**Kick-off: six-axis enclosed robot arm**

Public transport operators want robots to load the parts washers and machine tools in their overhaul workshops. They buy by tender, and give marks for repairs that their own fitters can do. We will offer a six-axis enclosed arm that works behind a guard. We plan 200 a year. It is a mid-priced product: cost matters, but a stopped workshop matters more.

**It must**
- carry 6 kg, with the load's centre up to 120 mm beyond the tool face and 90 mm off the last axis
- reach 1,190 mm from the second axis to the tool face
- turn at 250, 200, 300, 430, 350 and 600 deg/s, from base to tool
- serve machines all round it; tilt the wrist at least 100 degrees each way; roll forearm and tool at least 240 degrees each way
- return to a position within 0.1 mm
- weigh at most 85 kg, with its foot inside a pedestal top 260 mm square (plugs may overhang)
- withstand washer spray and coolant, to IP65, with no wiring outside
- hold its pose when power fails, and know it when power returns
- have mechanical limits on the first three axes that stop it from full speed, stretched and loaded, without help from its brakes
- let a fitter change any motor and regrease the four largest joints on the pedestal.

**Fixed interfaces**
- Pedestal: four M12 on a 195 mm square, and two 8 mm dowels 208 mm apart on a line 74 mm from its centre
- Tool: bolt pattern ISO 9409-1-40-4-M6
- Cabinet, supplied separately: 230 V motor amplifiers, two size 16B connectors

We are a small machine builder. We can't grind gear teeth, and this volume won't pay for permanent moulds or dies.

## Design

**1. What the load asks of each axis**

At the wrist the payload's worst lever is √(250² + 90²) = 266 mm, or 15.6 N m, and the hand adds about 1. With the arm stretched level and the wrist bent to suit, the payload's centre lies 500 + 560 + 266 = 1,326 mm from axis 2. It takes 6 × 9.81 × 1.326 = 78 N m there. The arm's own weight brings that to about 265 N m, an estimate until the links are weighed. Axis 6 holds 6 × 9.81 × 0.09 = 5.3 N m.

| Axis | Holds, N m | Drive gives, rated / peak | Motor at full speed, rpm |
|---|---|---|---|
| 1 | none (vertical) | 265 / 662 | 5,360 |
| 2 | 265, estimated | 265 / 662 | 3,890 |
| 3 | about 90, estimated | 98 / 245 | 5,020 |
| 4 | 17 | 60 / 85 | 5,680 |
| 5 | 16.6 | 22 / 57 | 5,830 |
| 6 | 5.3 | 7 / 23 | 5,000 |

All the motors are 6,000 rpm types.

**2. Keeping the forearm in line with the base**

Axes 1 and 2 cross in one housing, the shoulder; axes 3 and 4 cross in another, the elbow. Both housings bolt to the same face of the upper arm, so the forearm runs only 141 − 111 = 30 mm beside axis 1. An elbow on the arm's outer face would fold past the shoulder, but would put the forearm 141 + 80 + 111 = 332 mm to the side, and its load would tilt the bearings of axes 1 and 2 harder.

**3. Leaving the middle of each joint to the wires**

The wiring must stay inside, so axes 1 to 4 have hollow reducers lined with steel tubes of 35 and 30 mm bore. The motors lie beside the axes, 70, 65, 59 and 59 mm off. A motor in line with its reducer would block the wires. It would also start 108 mm from the crossing and run back 146 mm, so the shoulder's two motors would meet in the middle.

One pair of module 1 gears joins each of these motors to its reducer. We can't grind the teeth, so the gears go on the fast side. Their play of 0.12 mm at a radius of 54.5 mm, divided by 36.57, moves the stretched flange 0.07 mm. After the reducer it would move it 2.6 mm.

**4. Reducers, bearings and the screws that hold them**

Axes 1 to 4 use cycloidal reducers, whose built-in bearings also carry the links. The reducer of axis 1 takes the reaction of axis 2 as a tilting moment: 662 N m at the drive's peak, against 980 allowed. A blow on the stop of axis 2 briefly brings 13.5 kN × 0.093 m, or about 1,250 N m, which the reducer's maker must confirm. Axes 5 and 6 use strain wave units, because they are short.

Friction in the screwed joints carries the torque:
- Large: 12 × 18 kN × 0.15 × 0.048 m = 1,555 N m, against 662.
- Small: 8 × 12 kN × 0.15 × 0.0285 m = 410 N m, against 245.
- Wrist neck: 4 × 9 kN × 0.15 × 0.041 m = 221 N m, against the 85 to which the amplifier of axis 4 is set.

On axes 1 to 4 a pilot centres each link on its reducer, and a diamond pin only clocks it.

**5. Two motors in a small wrist**

Shafts from the elbow would lighten the wrist, but they would fill the 30 mm way that the wires need. So both 100 W motors sit in the wrist. Motor 5 lies across the fork's root and drives its reducer by a toothed belt on 105 mm centres. In line with axis 5, behind its reducer, it would stand about 90 mm out of the cheek. Motor 6 lies inside the tilting body and drives its reducer directly, through an Oldham coupling that lets the wave generator centre itself.

**6. Wires that twist on four axes and coil on the fifth**

Through axes 1 to 4 the wires lie loose between ties, so that each twists by itself. On axis 4 that is 270° over 0.37 m, or 730 degrees a metre; the screened pairs bear 900. Long brackets behind axes 2 and 3 and a post in the base give the other joints enough length. Axis 5 bends its wires, so they cross it in a loose coil round an acetal drum.

**7. Stopping a runaway arm**

Each of axes 1 to 3 has a steel dog in its housing that runs in a track of the neighbouring link. Each end of the track holds an aluminium crush tube on a steel anvil. The force of a rubber buffer starts at nothing, so for the same peak it would need a longer stroke. The blow passes from link to housing past the reducer's gearing, which has to stop only its own motor and gears.

With a fixed dog, its head and the two tube bays would leave axis 1 about 260° of travel. Its dog therefore slides 50° each way in the shoulder and 130° each way in the base, which gives the whole turn.

The large tube, 40 mm long, should take 11 kN × 25 mm = 275 J. Axis 1 brings an estimated 276 J, of which reducer drag takes 16, so that tube would have only 15 J to spare. Axis 1 therefore has tubes of the same section but 44 mm long. Without a harder blow they should take 11 kN × 27.5 mm = 302 J, which is 42 more than reaches them. Their bays leave 9.8 mm of metal between them, but a press must show that the longer tubes still fold straight in these curved bays. Axis 5 meets polyurethane buffers just past 120°.

**8. Keeping spray out and grease in**

Lip seals run on the reducer cases and cable tubes. O-rings or gaskets close the covers, and a V-ring guards the top of the base. Each cycloidal joint has a nipple under its housing's lid and an outlet in the link beyond the reducer, so new grease drives the old out through the joint.

**9. How it is made at 200 a year**

- **Base, shoulder, upper arm, elbow, forearm, fork, tilting body, lids, oval covers:** sand cast in A356, then machined. Patterns suit the volume. A billet for shoulder and lid would be about 287 × 260 × 270 mm, or 54 kg. The castings need 1.2° of draft, 2.5 mm of stock on machined faces, and walls of 3.5 to 8 mm.
- **Round covers, ring band, nose:** turned in 6061-T6. **Neck plate:** milled.
- **Connector and bottom plates:** laser cut, then milled. Both are 12 mm thick, for blind threads.
- **Cable tubes, trunnion, tool flange:** turned in 303 stainless; the seal tracks are ground.
- **Gears:** hobbed in 16MnCr5 and case hardened.
- **Dogs and anvils:** cut from hardened and tempered 42CrMo4.
- **Brackets, post and motor plate:** laser-cut sheet steel; brackets and post are bent.
- **Crush tubes:** sawn from 6063-T6 tube. **Wire drum:** turned in acetal. **Gaskets and wire bush:** cut from nitrile.
- **Bought:** motors with brakes and absolute encoders, reducers, bearings, seals, belt, connectors.

**10. Order of assembly**

1. Fit each reducer with its gear, thin bearing and cable tube. Fit the pinions to the motors.
2. Bolt reducers into shoulder and elbow from outside, and motors through the sloping rear openings.
3. On a stand open below, bolt the shoulder to the base, then add upper arm and elbow through the round openings.
4. Draw in the first harness, then close the base from below.
5. Bolt on the forearm through its narrow end: the screw heads sweep 67 mm and the mouth is 68.
6. Add neck plate, fork, tilting body and wrist drives.
7. Join the plugs, grease the joints and close the covers.

For service, the lids give access to motors 1 to 4, the oval covers to motor 5, and the nose draws out with motor 6. Without motor 2 or 3 the arm would fall on the fitter, so before release the product must get its own prop, which carries both upper arm and forearm. Until then the design misses the need to change these two motors on the pedestal. The prop's load and footing have still to be worked out, and the model doesn't have it.

**11. Check against the brief**

| Target | Verdict |
|---|---|
| 6 kg at 120 / 90 mm | To be tested: on the estimated masses axis 2 needs all of its 265 N m to hold the load at full reach. If the weighed links bring more, they must be lightened or its drive enlarged |
| Reach 1,190 mm | Met: 500 + 560 + 130 |
| Speeds | Met for top speed, as every motor stays below 6,000 rpm; brisk cycles at full reach must be slowed to keep axis 2 within its rating |
| Travel | Met: ±180° base, ±120° tilt, ±270° both rolls |
| 0.1 mm | Not shown: gear play alone is 0.07 to 0.08 mm on axes 1 and 2, together up to √(0.07² + 0.08²) = 0.11 mm at full reach. Unless tests show that the arm's weight and a one-sided approach keep it taken up, the gears must be paired for less play |
| 85 kg | Likely, but not shown: the estimate is 77 kg, and castings and bought units have still to be weighed |
| Foot in 260 mm | Met: 233 mm square, with a connector boss that ends 120 mm from the centre; only the connector plate, by 2 mm, and its plugs overhang |
| IP65 | To be tested |
| Wiring inside | Met: three harnesses run inside from the base's connectors to motor 6 |
| Holding without power | To be tested with the chosen brakes; motor 2's must hold 265 / (36.57 × 99/31) = 2.3 N m, friction aside |
| Knowing its pose | Met while the backup cell lasts: at 6 × 50 µA, a usual 3.6 V lithium AA cell of 2.4 Ah gives about 8,000 hours without power; zero marks restore it after that |
| Mechanical limits | To be tested: fold a tube of each lot on a press. The energies of axes 2 and 3, with gravity's share, must first be worked out and set against their tubes |
| Service on the pedestal | Missed for motors 2 and 3 until the prop is designed, since each brake is inside its motor; the rest is to be tested, and motor 6 is slowest, as its wire coil must be laid again |
| Pedestal and cabinet | Met: four 14 mm holes on a 195 mm square, two 8 mm dowel holes 208 mm apart and 74 mm off centre; 230 V motors and two 16B connectors |
| Tool pattern | Met for bolts (four M6 on 40 mm), pin (6 mm) and recess (25 mm); the rim is 56 mm, so tools centre in the recess |
| Middle price | Not costed; reducers, motors and castings must be priced before release |

**Weak spots**
- The reducer seats suit the size classes, and must be redrawn to the data sheets of the units ordered.
- The wrist comes off only in pieces, because its neck screws lie behind the tilting body.
- A folded crush tube can be renewed only by parting the joint.
- A full blow may dent the elbow's pocket: the dog tips as well as pushes, and the pocket's end sees an estimated 260 MPa, above the yield point of cast A356. This stays open: the dog needs a larger foot, or the pocket a steel liner.
- The stops don't keep link from link in every pose; the controller must, and the poses it has to bar are still to be worked out.
- The coil's lay on axis 5 is sensitive, so the first wrist should be cycled with its cover on, which keeps the turns on the drum, and then opened to look for wear.

design.py (build123d, millimetres) builds the pieces and their assembly, and ends with product, the parts list, where each made piece names the folder of its shop programs. Its other words: bodies: what moves as one, the first standing still; joins: how the copies of a body hold; joints: a tree, each at 0 in the pose drawn; stops: copies that meet at the end of a range; couples: gears, screws, belts and cables; followers: pushed along until they touch; order: each copy with the way it comes from, and how far; show: about six seconds of the product at work; stands: false if it is held, hung or bolted down; mounted: what a wall, door or bench holds; carries: the load of its use; yearly: how many are made in a year; spec: the ratings, loads, sizes and flows of such a product; drives: what moves each axis; tools: tool points with their payload; harnesses: wires and cables with their ends, holds and runs, cut to length. Part 1 of 4:

FILE: design.py
"""Six-axis enclosed industrial arm: 6 kg payload, 1190 mm reach to the flange."""
import itertools
import math
from collections import namedtuple
from functools import cache
from types import SimpleNamespace as Sizes

from build123d import *


# A pattern of holes and a stepped bore, measured along the z axis of the plane "on" from the mouth inward.
Holes = namedtuple("Holes", "on points d start end kind", defaults=["drill"])
Bore = namedtuple("Bore", "on start steps at", defaults=[(0, 0)])
# A round-ended slot that runs round that axis between two angles, and a zero mark that runs along the plane's x axis.
Track = namedtuple("Track", "on r width angles start end")
Mark = namedtuple("Mark", "on depth")


def circle_of(count, diameter, first=0):
    turns = [math.radians(first + 360 * k / count) for k in range(count)]
    return [(diameter / 2 * math.cos(t), diameter / 2 * math.sin(t)) for t in turns]


def corners_of(width, height, x=0, y=0):
    return [(x + i * width / 2, y + j * height / 2) for i, j in ((1, 1), (-1, 1), (-1, -1), (1, -1))]


# ---------------------------------------------------------------- sizes

SHOULDER_HEIGHT, ARM_LENGTH, FOREARM_LENGTH, HAND_LENGTH = 390, 500, 560, 130
ARM_RISE, FOREARM_LEAN, FOREARM_ROLL, WRIST_TILT = 8.85, 16, 8, -21.5
TILT_LIMIT = 120
TRAVEL = {1: (-180, 180), 2: (-130, 147.5), 3: (-145, 145), 4: (-270, 270), 5: (-TILT_LIMIT, TILT_LIMIT), 6: (-270, 270)}  # from the upright, stretched pose
PAYLOAD_KG = 6  # with its centre up to 120 beyond the flange and 90 off axis 6
PEDESTAL = 203.6

# Shop practice
STOCK = 2.5  # machining stock on castings
DRAFT = math.tan(math.radians(1.2))
LEAD = 0.5  # lead-in chamfer
EDGE_BREAK = 0.3  # on the cut edges of base and housings that a hand meets; lids, round covers and small pieces are tumbled. Neither is drawn
PLAY, MILLED_PLAY, CLOSE_PLAY = 0.04, 0.12, 0.02  # comes off a turned spigot, a milled one, and the h7 pilots of the wrist's drives
JOURNAL_FIT, END_PLAY = 0.012, 0.5  # a thin bearing is tight on its ground journal (k5), and floats in its seat (H7)
GASKET, GASKET_GAP = 1.5, 1.2  # under the oval covers, 40 Shore A; a steel spacer round each screw sets the gap
LID_GASKET, LID_GAP = 3, 2  # closed-cell nitrile sponge, bonded to the lid; sheet 0.3 thin and faces 0.1 apart still leave 0.6 of squeeze
CORD, GROOVE_DEPTH, GROOVE_WIDTH = 2, 1.55, 2.65  # O-rings
PITCH = {3: 0.5, 4: 0.7, 5: 0.8, 6: 1, 8: 1.25, 10: 1}  # M10 is the plugs' fine thread
CLEAR = {3: 3.4, 4: 4.5, 5: 5.5, 6: 6.6, 8: 9}
HEAD = {3: 5.5, 4: 7, 5: 8.5, 6: 10, 8: 13}  # ISO 4762
SPACER = {3: 6, 4: 8}  # DIN 988
HEX_KEY = {3: 2.5, 4: 3, 5: 4, 6: 5, 8: 6}

# Servo motors; lengths run back from the flange face to the ends of stator, brake and encoder
MOTOR_80 = Sizes(name="Motor 80", frame=80, flange=7, lengths=(82, 124, 146), pilot=70, pcd=90, screw=6, screw_length=16, shaft=19, shaft_length=35,
                 key=6, key_top=12, sockets=(69, 135), socket=(12, 22, 22), plugs=((13.8, 9.6, 9), (12.9, 6.9, 6)))
MOTOR_60 = Sizes(name="Motor 60", frame=60, flange=7, lengths=(52, 92, 130), pilot=50, pcd=70, screw=5, screw_length=16, shaft=14, shaft_length=30,
                 key=5, key_top=9, sockets=(63, 119), socket=(12, 20, 20), plugs=((13.8, 9.6, 9), (12.9, 6.9, 6)))
MOTOR_40 = Sizes(name="Motor 40", frame=40, flange=5, lengths=(50, 78, 100), pilot=30, pcd=46, screw=3, screw_length=10, shaft=8, shaft_length=25,
                 key=0, flat=3.5, flat_start=5, sockets=(71, 85), socket=(6, 12, 13), plugs=((9.9, 6.9, 6), (10, 4.2, 3)))
HAND_MOTOR = Sizes(**vars(MOTOR_40) | dict(name="Hand motor", sockets=(78,), socket=(2, 12, 13), plugs=()))  # its leads leave on axis 5, where no finger would reach a plug
MOTORS = {1: MOTOR_80, 2: MOTOR_80, 3: MOTOR_60, 4: MOTOR_60, 5: MOTOR_40, 6: HAND_MOTOR}
PILOT_HEIGHT, MOTOR_THREAD = 2.5, 11

# End stops inside the joints of axes 1 to 3: a steel dog has its foot in the housing's rim, and its head in a track of the link. The track ends in two bays,
# each with an aluminium crush tube on a steel anvil. A tube stops its axis from full speed, stretched and with the payload at its farthest, without the brake;
# the blow goes from link to housing past the reducer's gearing. A folded tube shows as more travel to the stop, and is renewed
LARGE_DOG = Sizes(foot_r=94, foot=6, foot_angle=14, foot_depth=32, sill=0, r=92.5, track=16, depth=16, bay_r=93, bay=18, anvil=7.5,
                  tube_d=12, tube_wall=1.5, tube_length=40, tube_level=7.5, mouth_r=93)
LONG_DOG = Sizes(**vars(LARGE_DOG) | dict(tube_length=44))  # axis 1 brings more energy than the shorter tubes take with a fair margin
SMALL_DOG = Sizes(foot_r=75.5, foot=4, foot_angle=11, foot_depth=22, sill=2.5, r=72.5, track=8, depth=14, bay_r=75, bay=14, anvil=3.5,
                  tube_d=8, tube_wall=1.2, tube_length=33, tube_level=8, mouth_r=73)
DOG_ANGLES, HEAD_ANGLES = {1: 90, 2: -90, 3: -90}, {1: 14, 2: 7, 3: 3.5}  # where a dog stands in its housing, and how far its head reaches to each side
DOG_PLAY, DOG_BOSS, ANVIL_SPIGOT, TUBE_PLAY = 0.5, 24, 1.5, 0.3
OVERRUN = 1  # degrees past the controller's limit, at which a dog meets its tube
DOG_SLIDE = 50  # the dog of axis 1 slides so many degrees each way in the shoulder, which gives that axis its whole turn

# Cycloidal joints. Lengths run along the axis, from the point in the housing where its two axes cross
LARGE = Sizes(name="Large", motor=MOTOR_80, ratio=36.57, pad=56, collar=67, collar_d=156, ring=98, ring_d=202, well_d=52, ports=55, outlet_r=66, dog=LARGE_DOG,
              tube_d=40, tube_bore=35, tube_nose=36.8, tube_seal_d=55, tube_ring=39, bearing=(50, 65), gear_bore=46, gear_width=11, gear_pcd=76, hub_d=84, bore=43,
              back=108, seat=120, flange=140, nose=156, out=160, pilot_d=140, pilot_floor=107, flange_d=181, case_d=140, out_d=120,
              screw=8, screws=12, case_pcd=166, first_screw=0, case_screw=25, case_thread=15.5, out_pcd=96, seal=(160, 12), way_d=48)
SMALL = Sizes(name="Small", motor=MOTOR_60, ratio=27, pad=46, collar=51, collar_d=152, ring=84, ring_d=160, well_d=39, ports=50, outlet_r=55, dog=SMALL_DOG,
              tube_d=34, tube_bore=30, tube_nose=31.6, tube_seal_d=48, tube_ring=32, bearing=(40, 52), gear_bore=37, gear_width=9, gear_pcd=62, hub_d=70, bore=36,
              back=80, seat=92, flange=110, nose=123, out=128, pilot_d=110, pilot_floor=77, flange_d=146, case_d=115, out_d=100,
              screw=6, screws=8, case_pcd=132, first_screw=22.5, case_screw=20, case_thread=12.5, out_pcd=57, seal=(130, 10), way_d=44)
JOINT_GAP = 1  # between a housing and the link that it turns
WEB = 12  # of a link, under the screws into a reducer's output
OUTPUT_SCREW, OUTPUT_THREAD, CASE_SINK = 25, 16, 8.5
# The pilot centres a link on its reducer, and a diamond pin only clocks it: its two lands bear along the bolt circle, and let the hole lie 0.08 nearer the axis or farther from it
DOWEL_D, DOWEL_LENGTH = 6, 14
DIAMOND = Sizes(length=7.5, play=0.01, land=1, angle=60, fit=0.016)  # head g6, shank p6 in H7; it lies captive between two blind holes
TUBE_HEAD, TUBE_FLANGE, TUBE_LEAD = 14, 2, 4  # the nose leads the seal's lip on at about 20 degrees
TUBE_RING_AT = 7  # from the output's face; the tube's head goes in by hand, so that no press loads the reducer's bearings, and its O-ring seals it and takes it round
SEAL_SHOULDER = 3  # behind a tube seal, as wide as it is thick
THIN_WIDTH = 7  # thin bearings and tube seals
CHAMBER_D = 136
MODULE, PINION_SHIFT, BACKLASH = 1, 0.5, 0.06
GEAR_SINK, GEAR_THREAD = 4.3, 9  # a centre gear's screws pass outside its bearing, which is pressed on first
PINION_START, SET_SCREW_AT = 4, 9  # from the motor's face
PORT_X, PORT_BOSS_D, PORT_RISE = 15, 22, 1  # grease nipple, and the plug that vents the gear chamber at its first filling
OUTLET = Sizes(d=6, level=3, thread=9, screw=6, sunk=1, rib_d=16)  # in the link, beyond the reducer; open while greasing, so that new grease drives the old out
V_RING = Sizes(d=200, height=6.5, fitted=8, groove=7.5)  # type VL, in the shoulder's neck; its lip keeps water out of the base's recess
MARK = Sizes(width=2, run=6, depth=1, edge=4)  # two zero marks meet across each joint in the upright, stretched pose

DOWN = Plane((0, 0, 0), x_dir=(-1, 0, 0), z_dir=(0, 0, -1))  # a housing's axis through its neck
FRONT = Plane((0, 0, 0), x_dir=(1, 0, 0), z_dir=(0, -1, 0))  # and towards the upper arm
AXIS_1 = Sizes(number=1, unit=LARGE, on=DOWN, teeth=(31, 109), dog=LONG_DOG)
AXIS_2 = Sizes(number=2, unit=LARGE, on=FRONT, teeth=(31, 99), dog=LARGE_DOG)
AXIS_3 = Sizes(number=3, unit=SMALL, on=FRONT, teeth=(25, 93), dog=SMALL_DOG)
AXIS_4 = Sizes(number=4, unit=SMALL, on=DOWN, teeth=(30, 88))
GEARED = (AXIS_1, AXIS_2, AXIS_3, AXIS_4)
STOPPED = (AXIS_1, AXIS_2, AXIS_3)
MARK_ANGLES = {1: 180, 2: -25, 3: 205, 4: 180}  # on the housings

# Shoulder and elbow. The widest outline is four arcs from corner to corner (x, z, radius) over their crowns.
HOUSINGS = {
    "shoulder": Sizes(unit=LARGE, axes=(AXIS_1, AXIS_2), face_r=105,
                      corners=[(125, 94, 110), (-134, 116, 42), (-132, -98, 52), (131, -98, 42)], crowns=[(-27, 129.5), (-147, 12), (0, -122), (139.5, -14)],
                      front=[(0, 0), (-65, 0.06), (-88, 0.02), (-140, 1)], rear=[(0, 1), (100, 0.98), (126, 0.93), (130, 0.45)],
                      neck=[(110, 130), (111.3, 116), (117, 96)], rim=(116, -100), slope=38,
                      lid_screws=[(-89, 248), (104, 269), (98, 20), (-106, 25)], vents=[((-107, -125.1, 52), (-0.7, -0.68, 0.22))], vent_thread=11),
    "elbow": Sizes(unit=SMALL, axes=(AXIS_4, AXIS_3), face_r=80,
                   corners=[(101, 90, 62), (-101, 90, 62), (-116, -82, 52), (116, -82, 52)], crowns=[(0, 113.5), (-120.5, -20), (0, -107), (120.5, -20)],
                   front=[(0, 0), (-55, 0.04), (-72, 0), (-110, 1)], rear=[(0, 1), (84, 0.978), (109, 0.91), (112, 0.4)],
                   neck=[(79, 110), (81, 101), (90, 86)], rim=(99, -86), slope=39,
                   lid_screws=[(85, 219), (-85, 219), (-94, 32), (94, 32)], vents=[((side * 86, -103.9, 0), (side * 0.71, -0.7, 0)) for side in (1, -1)], vent_thread=7),
}
HOUSING_WALL, LID_WALL, HOUSING_BLEND = 5.5, 4, 15
RIM_WIDTH, RIM_HEIGHT, RIM_THREAD = 8.5, 5, 11  # both walls thicken inward where they meet the gasket
LID_BOSS_D, LID_SEAT, LID_NOTCH = 17, 5, Sizes(width=10, length=14, height=54)

# Upper arm: x from axis 2 to axis 3, z outward from its inner face
ARM_WALL, ARM_INNER, ARM_PARTING, ARM_OUTER, ARM_TOP = 5, 2, 36, 71, 80
ARM_TRACK_BACK, ARM_LOBE = 8, Sizes(inset=6, shift=16, height=14)  # behind a stop's track, and round its bays on the beam's side of a hub
ARM_EDGE_R, CHANNEL_DEPTH, CHANNEL_FLANK, CHANNEL_R, HUB_BLEND_R = 20, 10, 9, 10, 6
HUB_2 = Sizes(axis=AXIS_2, unit=LARGE, x=0, far_end=180, upright=90, r=105, knee=58, cover_d=180, opening_d=156, screw_pcd=170, first_screw=0, channel=56, edge_r=18, saddle=67)
HUB_3 = Sizes(axis=AXIS_3, unit=SMALL, x=ARM_LENGTH, far_end=0, upright=-90, r=80, knee=68, cover_d=140, opening_d=118, screw_pcd=132, first_screw=180, channel=50, edge_r=13, saddle=-46)
COVER_RINGS = (152, 114)
COVER_EDGE, COVER_CROWN, COVER_SPIGOT, COVER_LIP, COVER_HOLLOW, COVER_SEAT, COVER_NOTCH = 4, 9, 7, 6, 2, 2, 12
PRY = Sizes(d=25, reach=5, height=1.5)  # two notches under a cover's rim, to lever it off its O-ring

# Base
COLUMN_D, COLUMN_WALL, BASE_TOP = 220, 8, 259.5
FOOT, FOOT_THICK, FOOT_FALL, FOOT_R, FOOT_BLEND = 233, 18, 5, 20, 8
FLOOR_BOLTS, FLOOR_HOLE, FLOOR_SPOT, FLOOR_SEAT = 195, 14, 24, 14.5  # four M12
BOSS_WIDTH, BOSS_HEIGHT, BOSS_R, BOSS_FACE, BOSS_BLEND = 135, 140, 11, 120, 5
WINDOW, WINDOW_SEAL, DECK_PAD_D = (100, 100), (108, 114, 14), 116
PLATE, PLATE_R, PLATE_Z, PLATE_SCREWS = (131, 135, 12), 8, 68.5, (116, 120)
CONNECTOR_X, CONNECTOR_SCREWS, CONNECTOR_CUTOUT = 30, (32, 103), (36, 82)  # heavy-duty size 16B
CONNECTOR_FLANGE, HOOD, HOOD_SEAT, ENTRY = (43, 115, 4), (43, 94, 45), 27, (25, 43, 22)
ENTRY_RISE = (3, 6)  # of its foot and its mouth, over the hood's middle
INSERT, INSERT_BACK = (34, 78), 14
CONTACTS = Sizes(columns=4, rows=10, pitch=6, d=1.6, length=8, earth=35)
BOTTOM_D, BOTTOM_RIM, BOTTOM_RECESS, BOTTOM_OPENING, BOTTOM_PCD = 200, 6, 6.5, 164, 186
BOTTOM_THICK, BOTTOM_STEP_D, BOTTOM_RING = 12, 158, 170  # thick enough for blind threads
BOARD, BOARD_AT, BOARD_SCREWS, STANDOFF = (90, 44, 1.6), (0, -40), (82, 36), 8
HOLDER_Y, HOLDER_HOLE, HOLDER_HOLE_D = -10, (23.24, -6), 2.64  # Keystone 2460, for an AA cell
EARTH_BOSS = Sizes(at=(41, 41), size=20, seat=-9, back=-23)  # in a corner of the window
ARM_EARTH_AT, FORK_EARTH_AT, PLATE_EARTH_AT = (48, 46), (-92, 31), (0, 20)
EARTH_LUG, LOCK_WASHER = 0.8, (4.3, 8, 0.5)

# Forearm, along axis 4 from axis 3
BAND_D, BAND_END, BAND_PCD, BAND_SINK = 153, 124, 141.5, 4.5
CONE_START, FLAT_START, CONE_END, CONE_END_D, FLAT_BLEND = 138, 141, 391, 108, 6
FOREARM_WALL, FOREARM_MOUTH, FOREARM_END_WALL, SEAT_PAD_D = 5, 68, 20, 71
NECK_PLATE, NECK_PLATE_R, NECK_START = 82, 9, 400
NECK, NECK_R, NECK_BLEND = 74, 9, 4
NECK_SCREWS, NECK_DOWEL, NECK_SPIGOT, NECK_BORE, NECK_WAY, NECK_SEAT = 58, (21.5, 32), 3, 50, 40, 424

# Fork: x along the forearm from the wrist centre, z along axis 5
FORK_R, FORK_BACK, FORK_CORNER, FORK_SIDE, FORK_RIM = 47.5, -148, 25, 68, 9
FORK_WALL, FORK_GAP, FORK_TIP = 5, 40, -48
WIRE_LEDGE, FORK_LEDGE = 56, 54  # the floors of the wires' cheek and of the belt's
PLUG_SEAT = -77  # of the four plugs that close the driver's way to the neck screws
BUFFER_D, BUFFER_HEIGHT, BUFFER_AT, BUFFER_STUD = 13, 8, (-80, 43), 6
BUFFER_LEAN = 180 - TILT_LIMIT  # square to the tilting body's flank
OVAL_WALL, OVAL_RIM, OVAL_DOME, OVAL_BLEND = 3.5, 10, 13, 9
OVAL_SCREWS = [(43, 0), (0, 43), (-48, 43), (-115, 43), (-143.5, 0), (-109, -43), (-54, -43), (0, -43)]
BELT_PITCH, BELT_WIDTH, BELT_CENTRES, PULLEY_TEETH = 3, 9, 105, 30  # HTD 3M, 300 long
PULLEY = Sizes(d=27.89, flange_d=32, flange=1.2, face=10.3, hub_d=20, hub=7.5, groove=1.28, start=60.5)
MOTOR_PLATE, MOTOR_PLATE_SCREWS, BELT_TAKE_UP = (44, 72, 3), (24, 60), 4
WAVE_20 = Sizes(flange_d=76, flange=6, pcd=68, body_d=60, nose=41, out_d=50, out=31, out_pcd=24, screws=8, ratio=100)
# The fork's two seats are bored in line. The trunnion has no pilot: its bearing centres it, and its screws are tightened once the hand has been swung.
# A cone of 20 degrees leads the seal's lip from its foot onto the track, over which the bearing passes clear
TRUNNION = Sizes(d=50, track_d=48, foot_d=44, bore=30, seat=36, cup_d=46, floor=50, collar_d=53, collar=1.5, pcd=38, bearing_d=65, seal=41.5)
# The leads of motor 6 cross axis 5 in a loose coil round a drum on the trunnion, which ends too near the cover for a turn to slip over it,
# or for its foot to leave the heads of the trunnion's screws. They are tied on the sill of its gate, a quarter turn from axis 6
WIRE_DRUM = Sizes(d=35, bore=28, top=81, foot_play=0.2, flange_d=70, flange=2, press=0.08, notch=6, notch_depth=3.5, gate=71, gate_middle=120, gate_angle=120,
                  tie_angle=90, tie_r=19, tie_lean=12, tie_hole=4.5, tie_level=66)
WIRE_BUSH = Sizes(d=NECK_WAY + 0.4, bore=7.1, slit=0.5, thick=10, ledge_d=34)  # the neck plate squeezes it shut on the harness, where the twist of axis 4 ends

# Tilting body, nose and flange, along axis 6 from the wrist centre
BODY_HEIGHT, BODY_WIDTH, BODY_END = 77, 76, 86
BODY_CORNERS = [(0, 6), (20, 6), (70, 31), (BODY_END + STOCK, 31)]
BODY_DIMPLE = Sizes(x=81, d=4, depth=3)  # on the wires' side
BODY_BORE, BODY_POCKET, BODY_FLOOR, BODY_WAY, BODY_SEAT = 58, 46, -25, 32, 27
COLLAR_D, COLLAR_END, NOSE_D, NOSE_END, NOSE_PCD, M3_SINK = 73, 94, 56, 117, 65, 3.3
MOTOR_6_FACE, NOSE_RING, NOSE_RING_AT = 78, 54, 82
WAVE_14 = Sizes(d=48, back=88, nose=111, pcd=41, out_d=38, out=117.5, out_pcd=17.5, pilot_d=10, ratio=50)
WAVE_THREAD = 7.5
GENERATOR = Sizes(d=32, start=88.5, length=15, hub_d=16, screws_at=86, screw=3, screw_length=4)  # of axis 6
OLDHAM = Sizes(start=89, end=95, tongue=3, slot_depth=2, play=0.5)  # the unit's coupling between hub and generator, which lets the generator centre itself
FLANGE_DOWEL = Sizes(at=(-15.5, 0), d=3, length=8)  # the pilot centres the flange on the reducer's output, and this diamond pin only clocks it
FLANGE_DIAMOND = Sizes(length=FLANGE_DOWEL.length / 2, play=0.005, land=0.5, angle=DIAMOND.angle, fit=0.009)  # head g6, shank p6 in H7
FLANGE_NECK_D, FLANGE_START = 50, 120
TOOL_PCD, TOOL_RECESS, TOOL_FLOOR = 40, 25, 120  # bolt circle, pin hole and H7 recess of ISO 9409-1-40-4-M6; tools centre in the recess, as the rim is 56

# What holds the harness
SHEET, BEND_R, BRACKET_THREAD = 3, 3, 6.5
TONGUE = Sizes(width=12, face=9, waist=8, notch=6, tie=8)  # the tie lies 8 below the tip
BRACKET = Sizes(height=24, lean=0, root=12, foot=(40, 12), foot_y=31, screws=[(14, 31), (-14, 31)])
LONG_BRACKET = Sizes(**vars(BRACKET) | dict(height=118, lean=4, root=20))  # ties axes 2 and 3 at the back of their housings, and leans clear of the twisting wires
POST = Sizes(height=75, lean=0, root=56, foot=(64, 36), foot_y=40, screws=corners_of(48, 22, y=40))
BRACKETS = {1: ("Cable bracket-1", BRACKET), 2: ("Long bracket-1", LONG_BRACKET), 3: ("Long bracket-2", LONG_BRACKET), 4: ("Cable bracket-2", BRACKET)}
SADDLE = Sizes(width=10, foot=2, bridge=11, height=5.5)
BUNDLES = (17, 14, 10.5, 7)  # the trunk in base, upper arm and forearm, and the leads of motor 6, over the felt tape that keeps them off the steel at each tie


# ---------------------------------------------------------------- bores and holes

def motor_offset(axis):
    return MODULE * sum(axis.teeth) / 2


def bearing_start(unit):
    return unit.collar + THIN_WIDTH + 1


def gear_start(unit):
    return bearing_start(unit) + THIN_WIDTH + 1


def case_points(unit):
    return circle_of(unit.screws, unit.case_pcd, unit.first_screw)


def output_points(unit):
    return circle_of(unit.screws, unit.out_pcd, 180 / unit.screws)


def motor_points(motor, x=0):
    return [(x + u, v) for u, v in circle_of(4, motor.pcd, 45)]


def port_points(axis):
    """Nipple and plug."""
    return [(side * PORT_X * axis.on.x_dir.X, axis.unit.ports) for side in (-1, 1)]


def rim_plane(name):
    h = HOUSINGS[name]
    return Plane((0, *h.rim), x_dir=(-1, 0, 0), z_dir=(0, math.cos(math.radians(h.slope)), math.sin(math.radians(h.slope))))


def lid_points(name):
    return HOUSINGS[name].lid_screws


def vent_planes(name):
    return [Plane(origin, z_dir=outward) for origin, outward in HOUSINGS[name].vents]


def reducer_side(axis, mouth):
    """What a housing has for a reducer, its centre gear's bearing and its tube's seal."""
    u = axis.unit
    steps = [(u.flange_d + 2, u.seat), (u.pilot_d, u.pilot_floor), (u.bearing[1], bearing_start(u) - END_PLAY, bearing_start(u) + THIN_WIDTH), (u.tube_seal_d, u.collar),
             (u.tube_seal_d - 2 * SEAL_SHOULDER, u.pad - STOCK - 1)]
    return [Bore(axis.on, mouth, steps), Holes(axis.on, case_points(u), u.screw, u.seat, u.seat - u.case_thread, "tap")]


def motor_side(axis):
    """What a housing has for a motor, a cable bracket and the grease ports."""
    u, m, x = axis.unit, axis.unit.motor, motor_offset(axis)
    nipple, plug = port_points(axis)
    return [Bore(axis.on, u.pad, [(m.pilot, u.pad + PILOT_HEIGHT + 1)], (x, 0)),
            Holes(axis.on, motor_points(m, x), m.screw, u.pad, u.pad + MOTOR_THREAD, "tap"),
            Holes(axis.on, BRACKET.screws, 4, u.pad, u.pad + BRACKET_THREAD, "tap"),
            Holes(axis.on, [nipple], 6, u.collar - PORT_RISE, u.collar + THIN_WIDTH + 1, "tap through"),
            Holes(axis.on, [plug], 10, u.collar - PORT_RISE, u.collar + THIN_WIDTH + 1, "tap through")]


def rim_holes(name):
    return Holes(rim_plane(name), lid_points(name), 4, 0, -RIM_THREAD, "tap")


def vent_holes(name):
    return [Holes(on, [(0, 0)], 6, 3, -HOUSINGS[name].vent_thread, "tap") for on in vent_planes(name)]


def edge_mark(on, face, way, r, angle):
    """A notch in the outer edge of a joint's face, which looks along the plane's axis (1) or against it (-1)."""
    edge = Plane(on.location * Rot(0, 0, angle) * Pos(r, 0, face))
    return Mark(Plane(edge.origin, x_dir=edge.x_dir, z_dir=edge.z_dir * way), MARK.edge)


def housing_marks(name):
    h = HOUSINGS[name]
    return [edge_mark(axis.on, face, 1, r, MARK_ANGLES[axis.number]) for axis, (r, face) in zip(h.axes, (h.neck[0], (h.face_r, h.unit.flange)))]


def dog_pocket(axis, mouth):
    """In a housing's rim, beside the reducer's flange. That of axis 1 is wider, and longer by the dog's slide."""
    dog = axis.unit.dog
    play, slide = (DOG_PLAY, DOG_SLIDE - math.degrees(DOG_PLAY / dog.foot_r)) if axis is AXIS_1 else (0, 0)
    angles = [DOG_ANGLES[axis.number] + side * (dog.foot_angle + slide) for side in (-1, 1)]
    return Track(axis.on, dog.foot_r, dog.foot + 2 * play, angles, mouth, axis.unit.flange - dog.foot_depth)


def head_width(axis):
    """The base's greased track guides the sliding dog; the fixed dogs run clear of theirs."""
    return axis.unit.dog.track - (MILLED_PLAY if axis is AXIS_1 else 2 * DOG_PLAY)


def mouth_angles(axis):
    """Where the mouths of a joint's two crush tubes lie in its link."""
    k, (low, high) = axis.number, TRAVEL[axis.number]
    ends = {1: (low + DOG_SLIDE, high - DOG_SLIDE), 2: (low - HUB_2.upright, high - HUB_2.upright), 3: (-high - HUB_3.upright, -low - HUB_3.upright)}[k]
    return [DOG_ANGLES[k] + end + side * (HEAD_ANGLES[k] + OVERRUN) for end, side in zip(ends, (-1, 1))]


def anvil_face(dog):
    """Behind the middle of the anvil's round back."""
    return dog.anvil - dog.bay / 2


def bay_angle(dog):
    """From a tube's mouth to the middle of its bay's round end."""
    return math.degrees(math.acos((dog.mouth_r ** 2 + dog.bay_r ** 2 - (dog.tube_length + anvil_face(dog)) ** 2) / (2 * dog.mouth_r * dog.bay_r)))


def anvil_place(dog, mouth, side):
    """The middle of a bay's round end, with x towards the tube's mouth."""
    middle = Vector(dog.bay_r, 0).rotate(Axis.Z, mouth + side * bay_angle(dog))
    return Plane(middle, x_dir=Vector(dog.mouth_r, 0).rotate(Axis.Z, mouth) - middle).location


def crush_axis(dog):
    """On an anvil's face, along its tube."""
    return Plane((anvil_face(dog), 0, dog.tube_level), x_dir=(0, 0, 1), z_dir=(1, 0, 0))


def stop_track(axis, on):
    """The track, and the bays at its two ends."""
    dog, face, mouths = axis.dog, axis.unit.flange + JOINT_GAP, mouth_angles(axis)
    bays = [Track(on, dog.bay_r, dog.bay, sorted((mouth, mouth + side * bay_angle(dog))), face, face + dog.depth) for mouth, side in zip(mouths, (-1, 1))]
    return [Track(on, dog.r, dog.track, mouths, face, face + dog.depth), *bays]


def grease_outlet(unit, on, skin, angle):
    """A well behind the joint's seal, and the way from it out through the link's side, at the radius skin."""
    level = unit.out + OUTLET.level
    outward = Plane(on.location * Rot(0, 0, angle) * Pos(0, 0, level) * Rot(0, 90, 0))
    return [Holes(on, circle_of(1, 2 * unit.outlet_r, angle), OUTLET.d, unit.nose + 1, level + OUTLET.d / 2, "blind"), Holes(outward, [(0, 0)], OUTLET.d, skin, unit.outlet_r, "tap mouth")]


def lid_holes(name):
    return Holes(Plane.XY, lid_points(name), CLEAR[4], 0, LID_SEAT + 1)


def lid_notches(name):
    """Each screw's notch opens outward, along its x axis."""
    middle = sum(map(Vector, lid_points(name)), Vector()) / 4
    return [Plane((*p, LID_SEAT), x_dir=Vector(p) - middle).location for p in lid_points(name)]


def output_seat(unit, on, sealed=True):
    """What a link has for a reducer's output: seal bore, pilot, cable way, screws and dowel."""
    steps = [(unit.seal[0], unit.nose - 1), (unit.case_d + 3, unit.nose + 1), (unit.out_d, unit.out), (unit.way_d, unit.out + WEB + STOCK + 1)]
    return [Bore(on, unit.flange + JOINT_GAP, steps) if sealed else Bore(on, unit.nose - 1, steps[1:]),
            Holes(on, output_points(unit), CLEAR[unit.screw], unit.out, unit.out + WEB + STOCK),
            Holes(on, [(0, unit.out_pcd / 2)], DOWEL_D, unit.out, unit.out + DOWEL_LENGTH - DIAMOND.length, "ream blind")]


BASE_AXIS = Plane((0, 0, SHOULDER_HEIGHT), x_dir=DOWN.x_dir, z_dir=DOWN.z_dir)
BOSS_PLANE = Plane((0, -BOSS_FACE, PLATE_Z), x_dir=FRONT.x_dir, z_dir=FRONT.z_dir)
BASE_DECK = SHOULDER_HEIGHT - LARGE.out - WEB
BOTTOM_POINTS = circle_of(6, BOTTOM_PCD)
BASE_ABOVE = [Bore(Plane.XY, BASE_TOP, [(2 * LARGE_DOG.bay_r + LARGE_DOG.bay + 1, SHOULDER_HEIGHT - LARGE.flange - JOINT_GAP)]), *output_seat(LARGE, BASE_AXIS),
              Holes(Plane.XY, corners_of(FLOOR_BOLTS, FLOOR_BOLTS), FLOOR_SPOT, FOOT_THICK + 1, FLOOR_SEAT, "sink")]
BASE_BELOW = [Bore(Plane.XY, 0, [(BOTTOM_D + 1, BOTTOM_RECESS)]), Holes(Plane.XY, BOTTOM_POINTS, 4, BOTTOM_RECESS, BOTTOM_RECESS + 8, "tap"),
              Holes(Plane.XY, corners_of(FLOOR_BOLTS, FLOOR_BOLTS), FLOOR_HOLE, 0, FOOT_THICK),
              Holes(Plane.XY, [(104, 74), (-104, 74)], 8, 0, FOOT_THICK + 1, "ream")]
(BASE_TRACK, *BASE_BAYS), BASE_OUTLET = stop_track(AXIS_1, BASE_AXIS), grease_outlet(LARGE, BASE_AXIS, COLUMN_D / 2, 0)
BASE_MARK = edge_mark(BASE_AXIS, SHOULDER_HEIGHT - BASE_TOP, -1, COLUMN_D / 2, MARK_ANGLES[1])
V_RING_SEAT = SHOULDER_HEIGHT - BASE_TOP - V_RING.fitted
BOSS_HOLES = Holes(BOSS_PLANE, corners_of(*PLATE_SCREWS), 4, 0, -11, "tap")
BASE_EARTH = Holes(BOSS_PLANE, [EARTH_BOSS.at], 4, EARTH_BOSS.seat, EARTH_BOSS.seat - BRACKET_THREAD, "tap")
CONNECTOR_POINTS = [p for side in (-1, 1) for p in corners_of(*CONNECTOR_SCREWS, x=side * CONNECTOR_X)]
PLATE_HOLES = [Holes(Plane.XY, CONNECTOR_POINTS, 4, PLATE[2], PLATE[2] - 7.2, "tap"), Holes(Plane.XY, corners_of(*PLATE_SCREWS), CLEAR[4], PLATE[2], 0)]
PLATE_EARTH = Holes(Plane.XY, [PLATE_EARTH_AT], 4, 0, BRACKET_THREAD, "tap")
BOARD_POINTS = corners_of(*BOARD_SCREWS, *BOARD_AT)
BOTTOM_HOLES = [Holes(Plane.XY, BOTTOM_POINTS, CLEAR[4], 0, BOTTOM_RIM, "countersink"),
                *[Holes(Plane.XY, points, d, BOTTOM_THICK, BOTTOM_THICK - BRACKET_THREAD, "tap") for points, d in ((POST.screws, 4), (BOARD_POINTS, 3))]]
COUNTERSINK_D = 9  # ISO 10642 M4


def hub_axis(hub):
    return Plane((hub.x, 0, -hub.unit.flange - JOINT_GAP))


def hub_web(hub):
    return hub.unit.out + WEB - hub.unit.flange - JOINT_GAP


def hub_opening(hub):
    on = Plane((hub.x, 0, 0))
    return [Bore(on, ARM_TOP, [(hub.opening_d, hub_web(hub))]), Holes(on, circle_of(3, hub.screw_pcd, hub.first_screw), 4, ARM_TOP, ARM_TOP - 9.2, "tap"),
            Holes(on, [(hub.saddle, -SADDLE.bridge), *[ARM_EARTH_AT] * (hub is HUB_2)], 4, hub_web(hub), hub_web(hub) - 7.2, "tap")]


def hub_outlet(hub):
    return grease_outlet(hub.unit, hub_axis(hub), hub.r, hub.far_end)


def hub_mark(hub):
    return edge_mark(Plane((hub.x, 0, 0)), 0, -1, hub.r - ARM_PARTING * DRAFT, MARK_ANGLES[hub.axis.number] - hub.upright)


def pry_points(hub):
    return circle_of(2, hub.cover_d + PRY.d - 2 * PRY.reach, 90)


def cover_holes(hub):
    return Holes(Plane.XY, circle_of(3, hub.screw_pcd), CLEAR[4], COVER_SEAT, 0)


BAND_START = SMALL.flange + JOINT_GAP
BAND_POINTS = circle_of(4, BAND_PCD, 45)
BAND_HOLES = [Holes(Plane.XY, BAND_POINTS, CLEAR[4], BAND_START, BAND_END), Holes(Plane.XY, BAND_POINTS, 7.5, BAND_START, BAND_START + BAND_SINK, "sink")]
BAND_MARK = edge_mark(Plane.XY, BAND_START, -1, BAND_D / 2, MARK_ANGLES[4] - 180)
NECK_POINTS = corners_of(NECK_SCREWS, NECK_SCREWS)
FOREARM_ROOT = [*output_seat(SMALL, Plane.XY, sealed=False), Holes(Plane.XY, BAND_POINTS, 4, BAND_END, BAND_END + 9, "tap")]
FOREARM_OUTLET = grease_outlet(SMALL, Plane.XY, BAND_D / 2 + 0.5, 180)
FOREARM_TIP = [Bore(Plane.XY, CONE_END, [(FOREARM_MOUTH, CONE_END - FOREARM_END_WALL - 1)]), Holes(Plane.XY, NECK_POINTS, 5, CONE_END, CONE_END - 13.5, "tap"),
               Holes(Plane.XY, [NECK_DOWEL], 4, CONE_END, CONE_END - 8, "ream blind")]
BUSH_SEAT = NECK_START + NECK_SPIGOT - WIRE_BUSH.thick
NECK_PLATE_WAY = Bore(Plane.XY, NECK_START + NECK_SPIGOT, [(NECK_WAY, BUSH_SEAT), (WIRE_BUSH.ledge_d, CONE_END - NECK_SPIGOT - 0.5)])
NECK_PLATE_HOLES = [Holes(Plane.XY, NECK_POINTS, CLEAR[5], NECK_START, CONE_END), Holes(Plane.XY, [NECK_DOWEL], 4.1, NECK_START, CONE_END)]

FORK_AXIS = Plane.YZ.offset(-FOREARM_LENGTH)  # axis 4, measured as on the forearm
CHEEKS = (Plane.XY, Plane((0, 0, 0), x_dir=(1, 0, 0), z_dir=(0, 0, -1)))  # the wires' side and the belt's
MOTOR_PLATE_POINTS = corners_of(*MOTOR_PLATE_SCREWS, x=-BELT_CENTRES)
FORK_SADDLES, COIL_SADDLE = [(-BELT_CENTRES, side * MOTOR_PLATE_SCREWS[1] / 2) for side in (1, -1)], (-70, -32)
FORK_WIRE_SIDE = [Bore(CHEEKS[0], WIRE_LEDGE, [(TRUNNION.bearing_d, TRUNNION.seal), (WAVE_20.body_d + 1, FORK_GAP - 1)]), Holes(CHEEKS[0], OVAL_SCREWS, 3, FORK_SIDE, FORK_SIDE - 7, "tap"),
                  Holes(CHEEKS[0], [*FORK_SADDLES, FORK_EARTH_AT], 4, WIRE_LEDGE, FORK_GAP + FORK_WALL, "tap through"), Holes(CHEEKS[0], [COIL_SADDLE], 4, WIRE_LEDGE, WIRE_LEDGE - 7.2, "tap")]
FORK_BELT_SIDE = [Bore(CHEEKS[1], FORK_LEDGE, [(WAVE_20.body_d, FORK_GAP - 1)]), Holes(CHEEKS[1], circle_of(WAVE_20.screws, WAVE_20.pcd), 3, FORK_LEDGE, FORK_LEDGE - 7.5, "tap"),
                  Holes(CHEEKS[1], OVAL_SCREWS, 3, FORK_SIDE, FORK_SIDE - 7, "tap"), Holes(CHEEKS[1], MOTOR_PLATE_POINTS, 4, FORK_LEDGE, FORK_GAP + FORK_WALL, "tap through")]
FORK_NECK = [Bore(FORK_AXIS, NECK_START, [(NECK_BORE, NECK_START + 20)]), Holes(FORK_AXIS, NECK_POINTS, CLEAR[5], NECK_START, NECK_SEAT + 1),
             Holes(FORK_AXIS, [NECK_DOWEL], 4.1, NECK_START, NECK_START + 8, "blind")]
FORK_ACCESS = [Holes(Plane.YZ, NECK_POINTS, 15, FORK_TIP - 8, PLUG_SEAT, "pocket"), Holes(Plane.YZ, NECK_POINTS, 10, PLUG_SEAT, PLUG_SEAT - 9, "tap through"),
               Holes(FORK_AXIS, NECK_POINTS, 9, NECK_SEAT + 3, NECK_SEAT, "sink")]
BUFFER_SEATS = [Plane((BUFFER_AT[0], side * BUFFER_AT[1], 0), z_dir=(math.sin(math.radians(BUFFER_LEAN)), side * math.cos(math.radians(BUFFER_LEAN)), 0)) for side in (1, -1)]
BUFFER_HOLES = [Holes(seat, [(0, 0)], 4, 0, -BUFFER_STUD - 1.5, "tap") for seat in BUFFER_SEATS]
FORK_MARK = Mark(Plane((FORK_R + 0.5, 0, FORK_GAP + MARK.edge), x_dir=(0, 0, -1), z_dir=(1, 0, 0)), MARK.depth)
OVAL_HOLES = [Holes(Plane.XY, OVAL_SCREWS, CLEAR[3], 0, OVAL_WALL), Holes(Plane.XY, OVAL_SCREWS, 6.5, OVAL_WALL, OVAL_WALL - 0.5, "sink")]
MOTOR_PLATE_HOLES = Holes(Plane.XY, motor_points(MOTOR_40), 3, MOTOR_PLATE[2], 0, "tap through")

NOSE_POINTS = circle_of(6, NOSE_PCD)
TRUNNION_POINTS = circle_of(4, TRUNNION.pcd, 45)
BODY_FRONT = [Bore(Plane.YZ, BODY_END, [(BODY_BORE, BODY_END - 18)]), Holes(Plane.YZ, NOSE_POINTS, 3, BODY_END, BODY_END - 8.5, "tap")]
BODY_WIRE_SIDE = [Bore(CHEEKS[0], BODY_WIDTH / 2, [(TRUNNION.track_d, TRUNNION.seat), (BODY_WAY, BODY_BORE / 2 - 2)]),
                  Holes(CHEEKS[0], [(0, 0)], BODY_WAY - 0.5, STOCK - BODY_SEAT, -BODY_SEAT, "pocket"), Holes(CHEEKS[0], TRUNNION_POINTS, 3, TRUNNION.seat, BODY_BORE / 2 - 1, "tap through")]
BODY_DIMPLE_HOLE = Holes(CHEEKS[0], [(BODY_DIMPLE.x, 0)], BODY_DIMPLE.d, BODY_WIDTH / 2, BODY_WIDTH / 2 - BODY_DIMPLE.depth, "blind")
BODY_MARK = Mark(Plane((FORK_R - 2, 0, BODY_WIDTH / 2)), MARK.depth)
BODY_BELT_SIDE = [Bore(CHEEKS[1], BODY_WIDTH / 2, [(WAVE_20.out_d, WAVE_20.out)]), Holes(CHEEKS[1], circle_of(WAVE_20.screws, WAVE_20.out_pcd), CLEAR[4], WAVE_20.out, BODY_SEAT)]
TRUNNION_TOP, DRUM_FOOT = WIRE_LEDGE + TRUNNION.collar, TRUNNION.floor + WIRE_DRUM.foot_play
TRUNNION_HOLES = Holes(Plane.XY, TRUNNION_POINTS, CLEAR[3], TRUNNION.floor, TRUNNION.seat)
DRUM_TIE_HOLE = Holes(Plane(Rot(0, 0, WIRE_DRUM.tie_angle) * Plane.YZ.location), [(0, WIRE_DRUM.tie_level)], WIRE_DRUM.tie_hole, WIRE_DRUM.d / 2, WIRE_DRUM.bore / 2 - 1)
NOSE_FRONT = [Holes(Plane.XY, NOSE_POINTS, CLEAR[3], COLLAR_END, BODY_END), Holes(Plane.XY, NOSE_POINTS, 6, COLLAR_END, COLLAR_END - M3_SINK, "sink")]
NOSE_BACK = [Holes(Plane.XY, motor_points(MOTOR_40), 3, MOTOR_6_FACE, MOTOR_6_FACE + 6.5, "tap"), Holes(Plane.XY, circle_of(4, WAVE_14.pcd), CLEAR[3], MOTOR_6_FACE, WAVE_14.back),
             Holes(Plane.XY, circle_of(4, WAVE_14.pcd), 6, MOTOR_6_FACE, MOTOR_6_FACE + M3_SINK, "sink")]
FLANGE_HOLES = [Holes(Plane.XY, circle_of(4, TOOL_PCD, 45), 6, HAND_LENGTH, WAVE_14.out, "tap through"), Holes(Plane.XY, [(TOOL_PCD / 2, 0)], 6, HAND_LENGTH, WAVE_14.out, "ream"),
                Holes(Plane.XY, circle_of(6, WAVE_14.out_pcd), CLEAR[4], TOOL_FLOOR, WAVE_14.out)]
FLANGE_DOWEL_HOLE = Holes(Plane.XY, [FLANGE_DOWEL.at], FLANGE_DOWEL.d, WAVE_14.out, WAVE_14.out + FLANGE_DOWEL.length / 2, "ream blind")
NOSE_MARK, FLANGE_MARK = edge_mark(Plane.XY, NOSE_END, 1, NOSE_D / 2, 0), edge_mark(Plane.XY, FLANGE_START, -1, NOSE_D / 2, 0)
# One set screw bears on the flat of motor 6's shaft, the other a quarter turn on
GENERATOR_SCREWS = [Holes(Plane((0, 0, GENERATOR.screws_at), z_dir=outward), [(0, 0)], GENERATOR.screw, GENERATOR.hub_d / 2, tip, "tap through")
                    for outward, tip in (((1, 0, 0), MOTOR_40.flat), ((0, 1, 0), MOTOR_40.shaft / 2 - 0.01))]


def gear_holes(unit):
    points, start = circle_of(6, unit.gear_pcd), gear_start(unit)
    return [Holes(Plane.XY, points, CLEAR[4], start, start + unit.gear_width), Holes(Plane.XY, points, 7.5, start, start + GEAR_SINK, "sink")]


def pinion_sizes(axis):
    """Along the motor's shaft from its face. The hub lies under the roots, so that the hob runs out."""
    u, pitch_d = axis.unit, MODULE * axis.teeth[0]
    start = gear_start(u) - u.pad - 1
    return Sizes(tip_d=pitch_d + 2 * MODULE * (1 + PINION_SHIFT), hub_d=pitch_d - 2 * MODULE, bore=u.motor.shaft, keyway=u.motor.key_top + 0.3,
                 teeth_start=start, end=start + u.gear_width + 2)


# ---------------------------------------------------------------- features that many pieces share

UP = (Align.CENTER, Align.CENTER, Align.MIN)


def outline(points):
    """A polygon; a third number rounds that corner."""
    with BuildSketch() as sketch:
        Polygon(*[p[:2] for p in points], align=None)
        for x, y, radius in (p for p in points if len(p) == 3):
            fillet(sketch.vertices().sort_by_distance((x, y, 0))[0], radius)
    return sketch.face()


def both_sides(points):
    return [*points, *[(-p[0], *p[1:]) for p in reversed(points)]]


def turned(points, on=Plane.XY, at=(0, 0)):
    """The half section (radius, z) revolved."""
    return on * Pos(*at) * Solid.revolve(Plane.XZ * outline(points), 360, Axis.Z)


def rod(d, start, end, on=Plane.XY, at=(0, 0)):
    return on * Pos(*at, min(start, end)) * Solid.make_cylinder(d / 2, abs(end - start))


def slab(width, height, radius, start, end, on=Plane.XY, at=(0, 0)):
    face = outline([(*p, radius) if radius else p for p in corners_of(width, height, *at)])
    return on * Solid.extrude(Pos(0, 0, start) * face, (0, 0, end - start))


def track_outline(t):
    with BuildSketch() as sketch:
        SlotArc(Edge.make_circle(t.r, start_angle=t.angles[0], end_angle=t.angles[1]), t.width)
    return sketch.face()


def track_solid(t):
    return t.on * Solid.extrude(Pos(0, 0, t.start) * track_outline(t), (0, 0, t.end - t.start))


def mark_solid(mark):
    with BuildSketch() as sketch:
        SlotCenterPoint((MARK.run / 2, 0), (0, 0), MARK.width)
    return mark.on * Solid.extrude(Pos(0, 0, -mark.depth) * sketch.face(), (0, 0, mark.depth + 1))


def outlet_rib(outlet):
    way_out = outlet[1]
    return rod(OUTLET.rib_d, way_out.end - 10, way_out.start, way_out.on)


def drilled_depth(holes):
    """A blind thread is drilled three pitches deeper, a blind reamed hole 1.5 mm."""
    return abs(holes.end - holes.start) + {"tap": 3 * PITCH.get(holes.d, 0), "ream blind": 1.5}.get(holes.kind, 0)


def drill_size(holes):
    return holes.d - PITCH[holes.d] if holes.kind.startswith("tap") else holes.d - 0.2 if holes.kind.startswith("ream") else holes.d

def bore_steps(bore):
    """Diameter, mouth and floor of each step; a step's mouth is the floor before it, unless it names its own."""
    floors = [bore.start, *[step[1] for step in bore.steps]]
    return [(step[0], step[2] if len(step) == 3 else before, step[1]) for step, before in zip(bore.steps, floors)]


def cutters(*features):
    """The metal that tracks, marks, bores with their lead-ins, and holes take away."""
    solids = []
    for f in features:
        if isinstance(f, (Track, Mark)):
            solids.append(track_solid(f) if isinstance(f, Track) else mark_solid(f))
            continue
        if isinstance(f, Bore):
            for d, mouth, floor in bore_steps(f):
                lead = math.copysign(LEAD, floor - mouth)
                solids.append(turned([(0, mouth), (d / 2 + LEAD, mouth), (d / 2, mouth + lead), (d / 2, floor), (0, floor)], f.on, f.at))
            continue
        way = math.copysign(1, f.end - f.start)
        section = [(0, f.start), (f.d / 2, f.start), (f.d / 2, f.end)]
        if f.kind == "countersink":
            section[1:2] = [(COUNTERSINK_D / 2, f.start), (f.d / 2, f.start + way * (COUNTERSINK_D - f.d) / 2)]
        if f.kind == "tap mouth":
            section[2:] = [(f.d / 2, f.start + way * OUTLET.thread), (drill_size(f) / 2, f.start + way * OUTLET.thread), (drill_size(f) / 2, f.end)]
        if f.kind in ("tap", "ream blind"):
            section += [(drill_size(f) / 2, f.end), (drill_size(f) / 2, f.start + way * drilled_depth(f))]
        hole = turned([*section, (0, section[-1][1])])
        solids += [f.on * Pos(*p) * hole for p in f.points]
    return solids


def cored(bore, past=1):
    """The hole that a core leaves for a bore."""
    way = math.copysign(1, bore.steps[0][1] - bore.start)
    levels = [bore.start - way * (STOCK + past), *[step[1] - way * STOCK for step in bore.steps[:-1]], bore.steps[-1][1] + way]
    wall = [(step[0] / 2 - STOCK, z) for k, step in enumerate(bore.steps) for z in levels[k:k + 2]]
    return turned([(0, levels[0]), *wall, (0, levels[-1])], bore.on, bore.at)


def lofted(*faces, ruled=False):
    return Solid.make_loft([face.outer_wire() for face in faces], ruled)


# ---------------------------------------------------------------- base

def base_outside():
    r, half = COLUMN_D / 2, FOOT / 2
    boss = [Plane.XZ.offset(y) * outline(both_sides([(BOSS_WIDTH / 2 + grow, -STOCK), (BOSS_WIDTH / 2 + grow, BOSS_HEIGHT + grow, BOSS_R + grow)]))
            for y, grow in ((BOSS_FACE + STOCK, 0), (BOSS_FACE - 50, 50 * DRAFT))]
    plan = outline(both_sides([(half * (1 - DRAFT), -half, FOOT_R), (half, 0), (half * (1 - DRAFT), half, FOOT_R)]))
    with BuildPart() as base:
        add(turned([(0, -STOCK), (FOOT, -STOCK), (FOOT, FOOT_THICK - FOOT_FALL), (r, FOOT_THICK, FOOT_BLEND), (r, BASE_TOP + STOCK), (0, BASE_TOP + STOCK)]))
        add(lofted(*boss))
        fillet([e for e in base.edges(Select.NEW) if e.center().Z > 1 and e.center().Y > -BOSS_FACE], BOSS_BLEND)
        add(Solid.extrude(Pos(0, 0, -10) * plan, (0, 0, 300)) + slab(BOSS_WIDTH + 1, 2 * (BOSS_FACE + STOCK - half), 0, -10, 290, at=(0, -half)), mode=Mode.INTERSECT)
    return base.part


def base_room():
    r, sleeve, ceiling, pad = COLUMN_D / 2 - COLUMN_WALL, LARGE.seal[0] / 2 + COLUMN_WALL, SHOULDER_HEIGHT - BASE_TRACK.end - COLUMN_WALL, DECK_PAD_D / 2
    with BuildPart() as room:
        add(turned([(0, -STOCK - 1), (BOTTOM_OPENING / 2, -STOCK - 1), (BOTTOM_OPENING / 2, FOOT_THICK + 1, 3), (r, FOOT_THICK + 3, 6), (r, ceiling, 5),
                    (sleeve, BASE_DECK + 3, 5), (pad + 5, BASE_DECK + 3), (pad, BASE_DECK - STOCK), (0, BASE_DECK - STOCK)]))
        add(outlet_rib(BASE_OUTLET), mode=Mode.SUBTRACT)
        add([cored(BASE_ABOVE[0]) & rod(COLUMN_D, BASE_ABOVE[0].steps[0][1] + STOCK, SHOULDER_HEIGHT), cored(BASE_ABOVE[1])])
        add(slab(*WINDOW, 10, -45, STOCK + 1, BOSS_PLANE))
        add(slab(EARTH_BOSS.size, EARTH_BOSS.size, 6, EARTH_BOSS.back, EARTH_BOSS.seat + STOCK, BOSS_PLANE, [v + 4 for v in EARTH_BOSS.at]), mode=Mode.SUBTRACT)
    return room.part


def earth_seat():
    """The earth screw's boss is faced to within 1 of the window's wall."""
    return BOSS_PLANE.offset(EARTH_BOSS.seat) * outline([(*p, 9) for p in corners_of(30, 30, *[size / 2 - 16 for size in WINDOW])])


def make_base():
    with BuildPart() as base:
        add(base_outside())
        add(base_room(), mode=Mode.SUBTRACT)
        add(slab(2 * FOOT, 2 * BOSS_FACE, 0, 0, BASE_TOP), mode=Mode.INTERSECT)
        add([rod(DECK_PAD_D + 10, BASE_DECK - STOCK - 1, BASE_DECK), *cutters(*BASE_ABOVE, *BASE_BELOW, BOSS_HOLES)], mode=Mode.SUBTRACT)
        extrude(earth_seat(), amount=STOCK + 1, dir=BOSS_PLANE.z_dir, mode=Mode.SUBTRACT)
        add(cutters(BASE_TRACK, *BASE_BAYS, BASE_MARK, *BASE_OUTLET, BASE_EARTH), mode=Mode.SUBTRACT)
    return base.part


# ---------------------------------------------------------------- shoulder, elbow and their lids

def poles_of(arc):
    handle = 4 / 3 * math.tan(arc.length / arc.radius / 4) * arc.radius
    return [arc @ 0, arc @ 0 + (arc % 0) * handle, arc @ 1 - (arc % 1) * handle, arc @ 1]


@cache
def pillow(name, inset=0):
    """The skin of a housing and its lid; with an inset, the inside of their wall."""
    h = HOUSINGS[name]
    with BuildSketch() as widest:
        with BuildLine():
            for k, crown in enumerate(h.crowns):
                ThreePointArc(h.corners[k][:2], crown, h.corners[(k + 1) % 4][:2])
        make_face()
        for x, z, radius in h.corners:
            fillet(widest.vertices().sort_by_distance((x, z, 0))[0], radius)
    arcs = [Edge.make_three_point_arc(*[arc @ t + (arc.arc_center - arc @ t) * inset / arc.radius for t in (0, 0.5, 1)]) for arc in widest.face().outer_wire().order_edges()]
    sense, r = math.copysign(1, (arcs[0] @ 0).cross(arcs[0] % 0).Z), h.face_r - inset
    turns = [sense * 360 * sum(arc.length for arc in arcs[:k]) / sum(arc.length for arc in arcs) for k in range(len(arcs) + 1)]
    first = sum(((arc @ 0).rotate(Axis.Z, -turn) for arc, turn in zip(arcs, turns)), Vector()).normalized() * r
    rounds = [Edge.make_three_point_arc(*[first.rotate(Axis.Z, t) for t in (a, (a + b) / 2, b)]) for a, b in zip(turns, turns[1:])]
    faces = []
    for guide, blend in ((h.front, lambda p, q, share: p + (q - p) * share), (h.rear, lambda p, q, share: p * share)):
        shorter = 1 - inset / abs(guide[-1][0])
        nets = [[[Plane.XZ.offset(-y * shorter).from_local_coords(blend(p, q, share)) for p, q in zip(poles_of(arc), poles_of(circle))] for y, share in guide]
                for arc, circle in zip(arcs, rounds)]
        faces += [*map(Face.make_bezier_surface, nets), Face(Wire([Edge.make_bezier(*net[-1]) for net in nets]))]
    return Solid(Shell(faces)).fix()


def housing_outside(name):
    h = HOUSINGS[name]
    (r, end), top = h.neck[0], h.neck[-1][1]
    with BuildPart() as housing:
        add(pillow(name))
        with BuildSketch(Plane.YZ):
            with BuildLine():
                ThreePointArc(*[(x, -z) for x, z in h.neck])
                Polyline((r, -end), (r, -end - STOCK), (0, -end - STOCK), (0, -top), (h.neck[-1][0], -top))
            make_face()
        revolve(axis=Axis.Z)
        fillet(housing.edges(Select.NEW), HOUSING_BLEND)
    return housing.part


def gear_case(axis, end):
    """The collar round an axis, with the tube seal's shoulder, the motor's pedestal, the pads for the bracket and the grease ports, and the boss behind a fixed dog."""
    u, top = axis.unit, axis.unit.pad - STOCK
    with BuildPart() as case:
        add(turned([(0, u.collar), (u.collar_d / 2, u.collar, 3), (u.collar_d / 2, u.ring - 2), (u.ring_d / 2, u.ring), (u.ring_d / 2, end), (0, end)]))
        add(rod(u.tube_seal_d + 8, u.collar - SEAL_SHOULDER, u.collar + 1))
        add(slab(u.motor.frame, u.motor.frame, 5, top, u.back + 2, at=(motor_offset(axis), 0)))
        add(slab(*BRACKET.foot, 4, top, u.collar + 1, at=(0, BRACKET.foot_y)))
        add([rod(PORT_BOSS_D, u.collar - PORT_RISE - STOCK, u.collar + 1, at=p) for p in port_points(axis)])
        if axis.on is FRONT:
            add(track_solid(Track(Plane.XY, u.ring_d / 2 + DOG_BOSS / 4, DOG_BOSS, [DOG_ANGLES[axis.number] + side * (u.dog.foot_angle + 1) for side in (-1, 1)], u.collar + 10, end)))
    return axis.on * case.part


def gear_chamber(axis):
    """The grease chamber inside a collar, flattened towards the housing's other axis, and the pinion's well."""
    u = axis.unit
    ceiling, hub_r, hub_end, floor = u.collar + THIN_WIDTH, u.bearing[1] / 2 + 5, bearing_start(u) + THIN_WIDTH + STOCK, u.seat - u.case_thread - 8
    throat, pilot, recess, way = u.pilot_d / 2 - STOCK - 2, u.pilot_d / 2 - STOCK, u.flange_d / 2 + 1 - STOCK, u.tube_seal_d / 2 - SEAL_SHOULDER - STOCK
    with BuildPart() as chamber:
        add(turned([(hub_r, ceiling), (CHAMBER_D / 2, ceiling, 4), (CHAMBER_D / 2, floor, 4), (hub_r, floor)]))
        split(bisect_by=Plane.XZ.offset(throat - 8), keep=Keep.BOTTOM)
        add(turned([(0, u.pad - STOCK - 1), (way, u.pad - STOCK - 1), (way, hub_end), (hub_r, hub_end), (hub_r, ceiling + 2), (throat, ceiling + 2, 5), (throat, u.back - 4), (pilot, u.back),
                    (pilot, u.seat + STOCK), (recess, u.seat + STOCK), (recess, u.flange + STOCK + 1), (0, u.flange + STOCK + 1)]))
        add([rod(12, u.pad, u.pad + MOTOR_THREAD + 6.5, at=p) for p in motor_points(u.motor, motor_offset(axis))], mode=Mode.SUBTRACT)  # keep the motor's threads blind
        add(rod(u.well_d, u.pad - STOCK - 1, gear_start(u) + u.gear_width + 2.5, at=(motor_offset(axis), 0)))
    return axis.on * chamber.part


def housing_room(name):
    h, r = HOUSINGS[name], LID_BOSS_D / 2
    bosses = [turned([(0, STOCK + 1), (r, STOCK + 1), (r, -17, 6), (0, -17)], rim_plane(name), p) for p in lid_points(name)]
    with BuildPart() as room:
        add(pillow(name, HOUSING_WALL))
        add(slab(800, 800, 0, -RIM_HEIGHT, STOCK + 0.5, rim_plane(name)) - pillow(name, RIM_WIDTH), mode=Mode.SUBTRACT)
        add([gear_case(h.axes[0], h.neck[0][1] - 2) + gear_case(h.axes[1], h.unit.flange - 3), *bosses], mode=Mode.SUBTRACT)
        add([gear_chamber(axis) for axis in h.axes])
    return room.part


def faced_pads(axis):
    """The stock on the pads round an axis, and on the hub of its bearing."""
    u, hub_end = axis.unit, bearing_start(axis.unit) + THIN_WIDTH
    return [slab(u.motor.frame + 2, u.motor.frame + 2, 0, u.pad - STOCK - 1, u.pad, axis.on, (motor_offset(axis), 0)),
            slab(BRACKET.foot[0] + 2, BRACKET.foot[1] + 2, 0, u.pad - STOCK - 1, u.pad, axis.on, (0, BRACKET.foot_y)),
            *[rod(PORT_BOSS_D + 1, u.collar - PORT_RISE - STOCK - 1, u.collar - PORT_RISE, axis.on, p) for p in port_points(axis)],
            rod(u.bearing[1] + 12, hub_end, hub_end + STOCK + 1, axis.on)]


def housing(name):
    h = HOUSINGS[name]
    down, front = h.axes
    with BuildPart() as casting:
        add(housing_outside(name))
        add(slab(800, 800, 0, 0, 200, rim_plane(name)), mode=Mode.SUBTRACT)
        add(housing_room(name), mode=Mode.SUBTRACT)
        add([rod(300, h.neck[0][1], 200, DOWN), *faced_pads(down), *faced_pads(front)], mode=Mode.SUBTRACT)
        add(cutters(*reducer_side(down, h.neck[0][1]), *reducer_side(front, h.unit.flange), *motor_side(down), *motor_side(front), rim_holes(name), *vent_holes(name)), mode=Mode.SUBTRACT)
        add(cutters(dog_pocket(front, h.unit.flange), *housing_marks(name)), mode=Mode.SUBTRACT)
        if down is AXIS_1:
            groove = rod(V_RING.d + 2 * V_RING.groove, V_RING_SEAT, h.neck[0][1], DOWN) - rod(V_RING.d, 0, 200, DOWN)
            add([groove, *cutters(dog_pocket(down, h.neck[0][1]))], mode=Mode.SUBTRACT)
    return casting.part


def make_shoulder():
    return housing("shoulder")


def make_elbow():
    return housing("elbow")
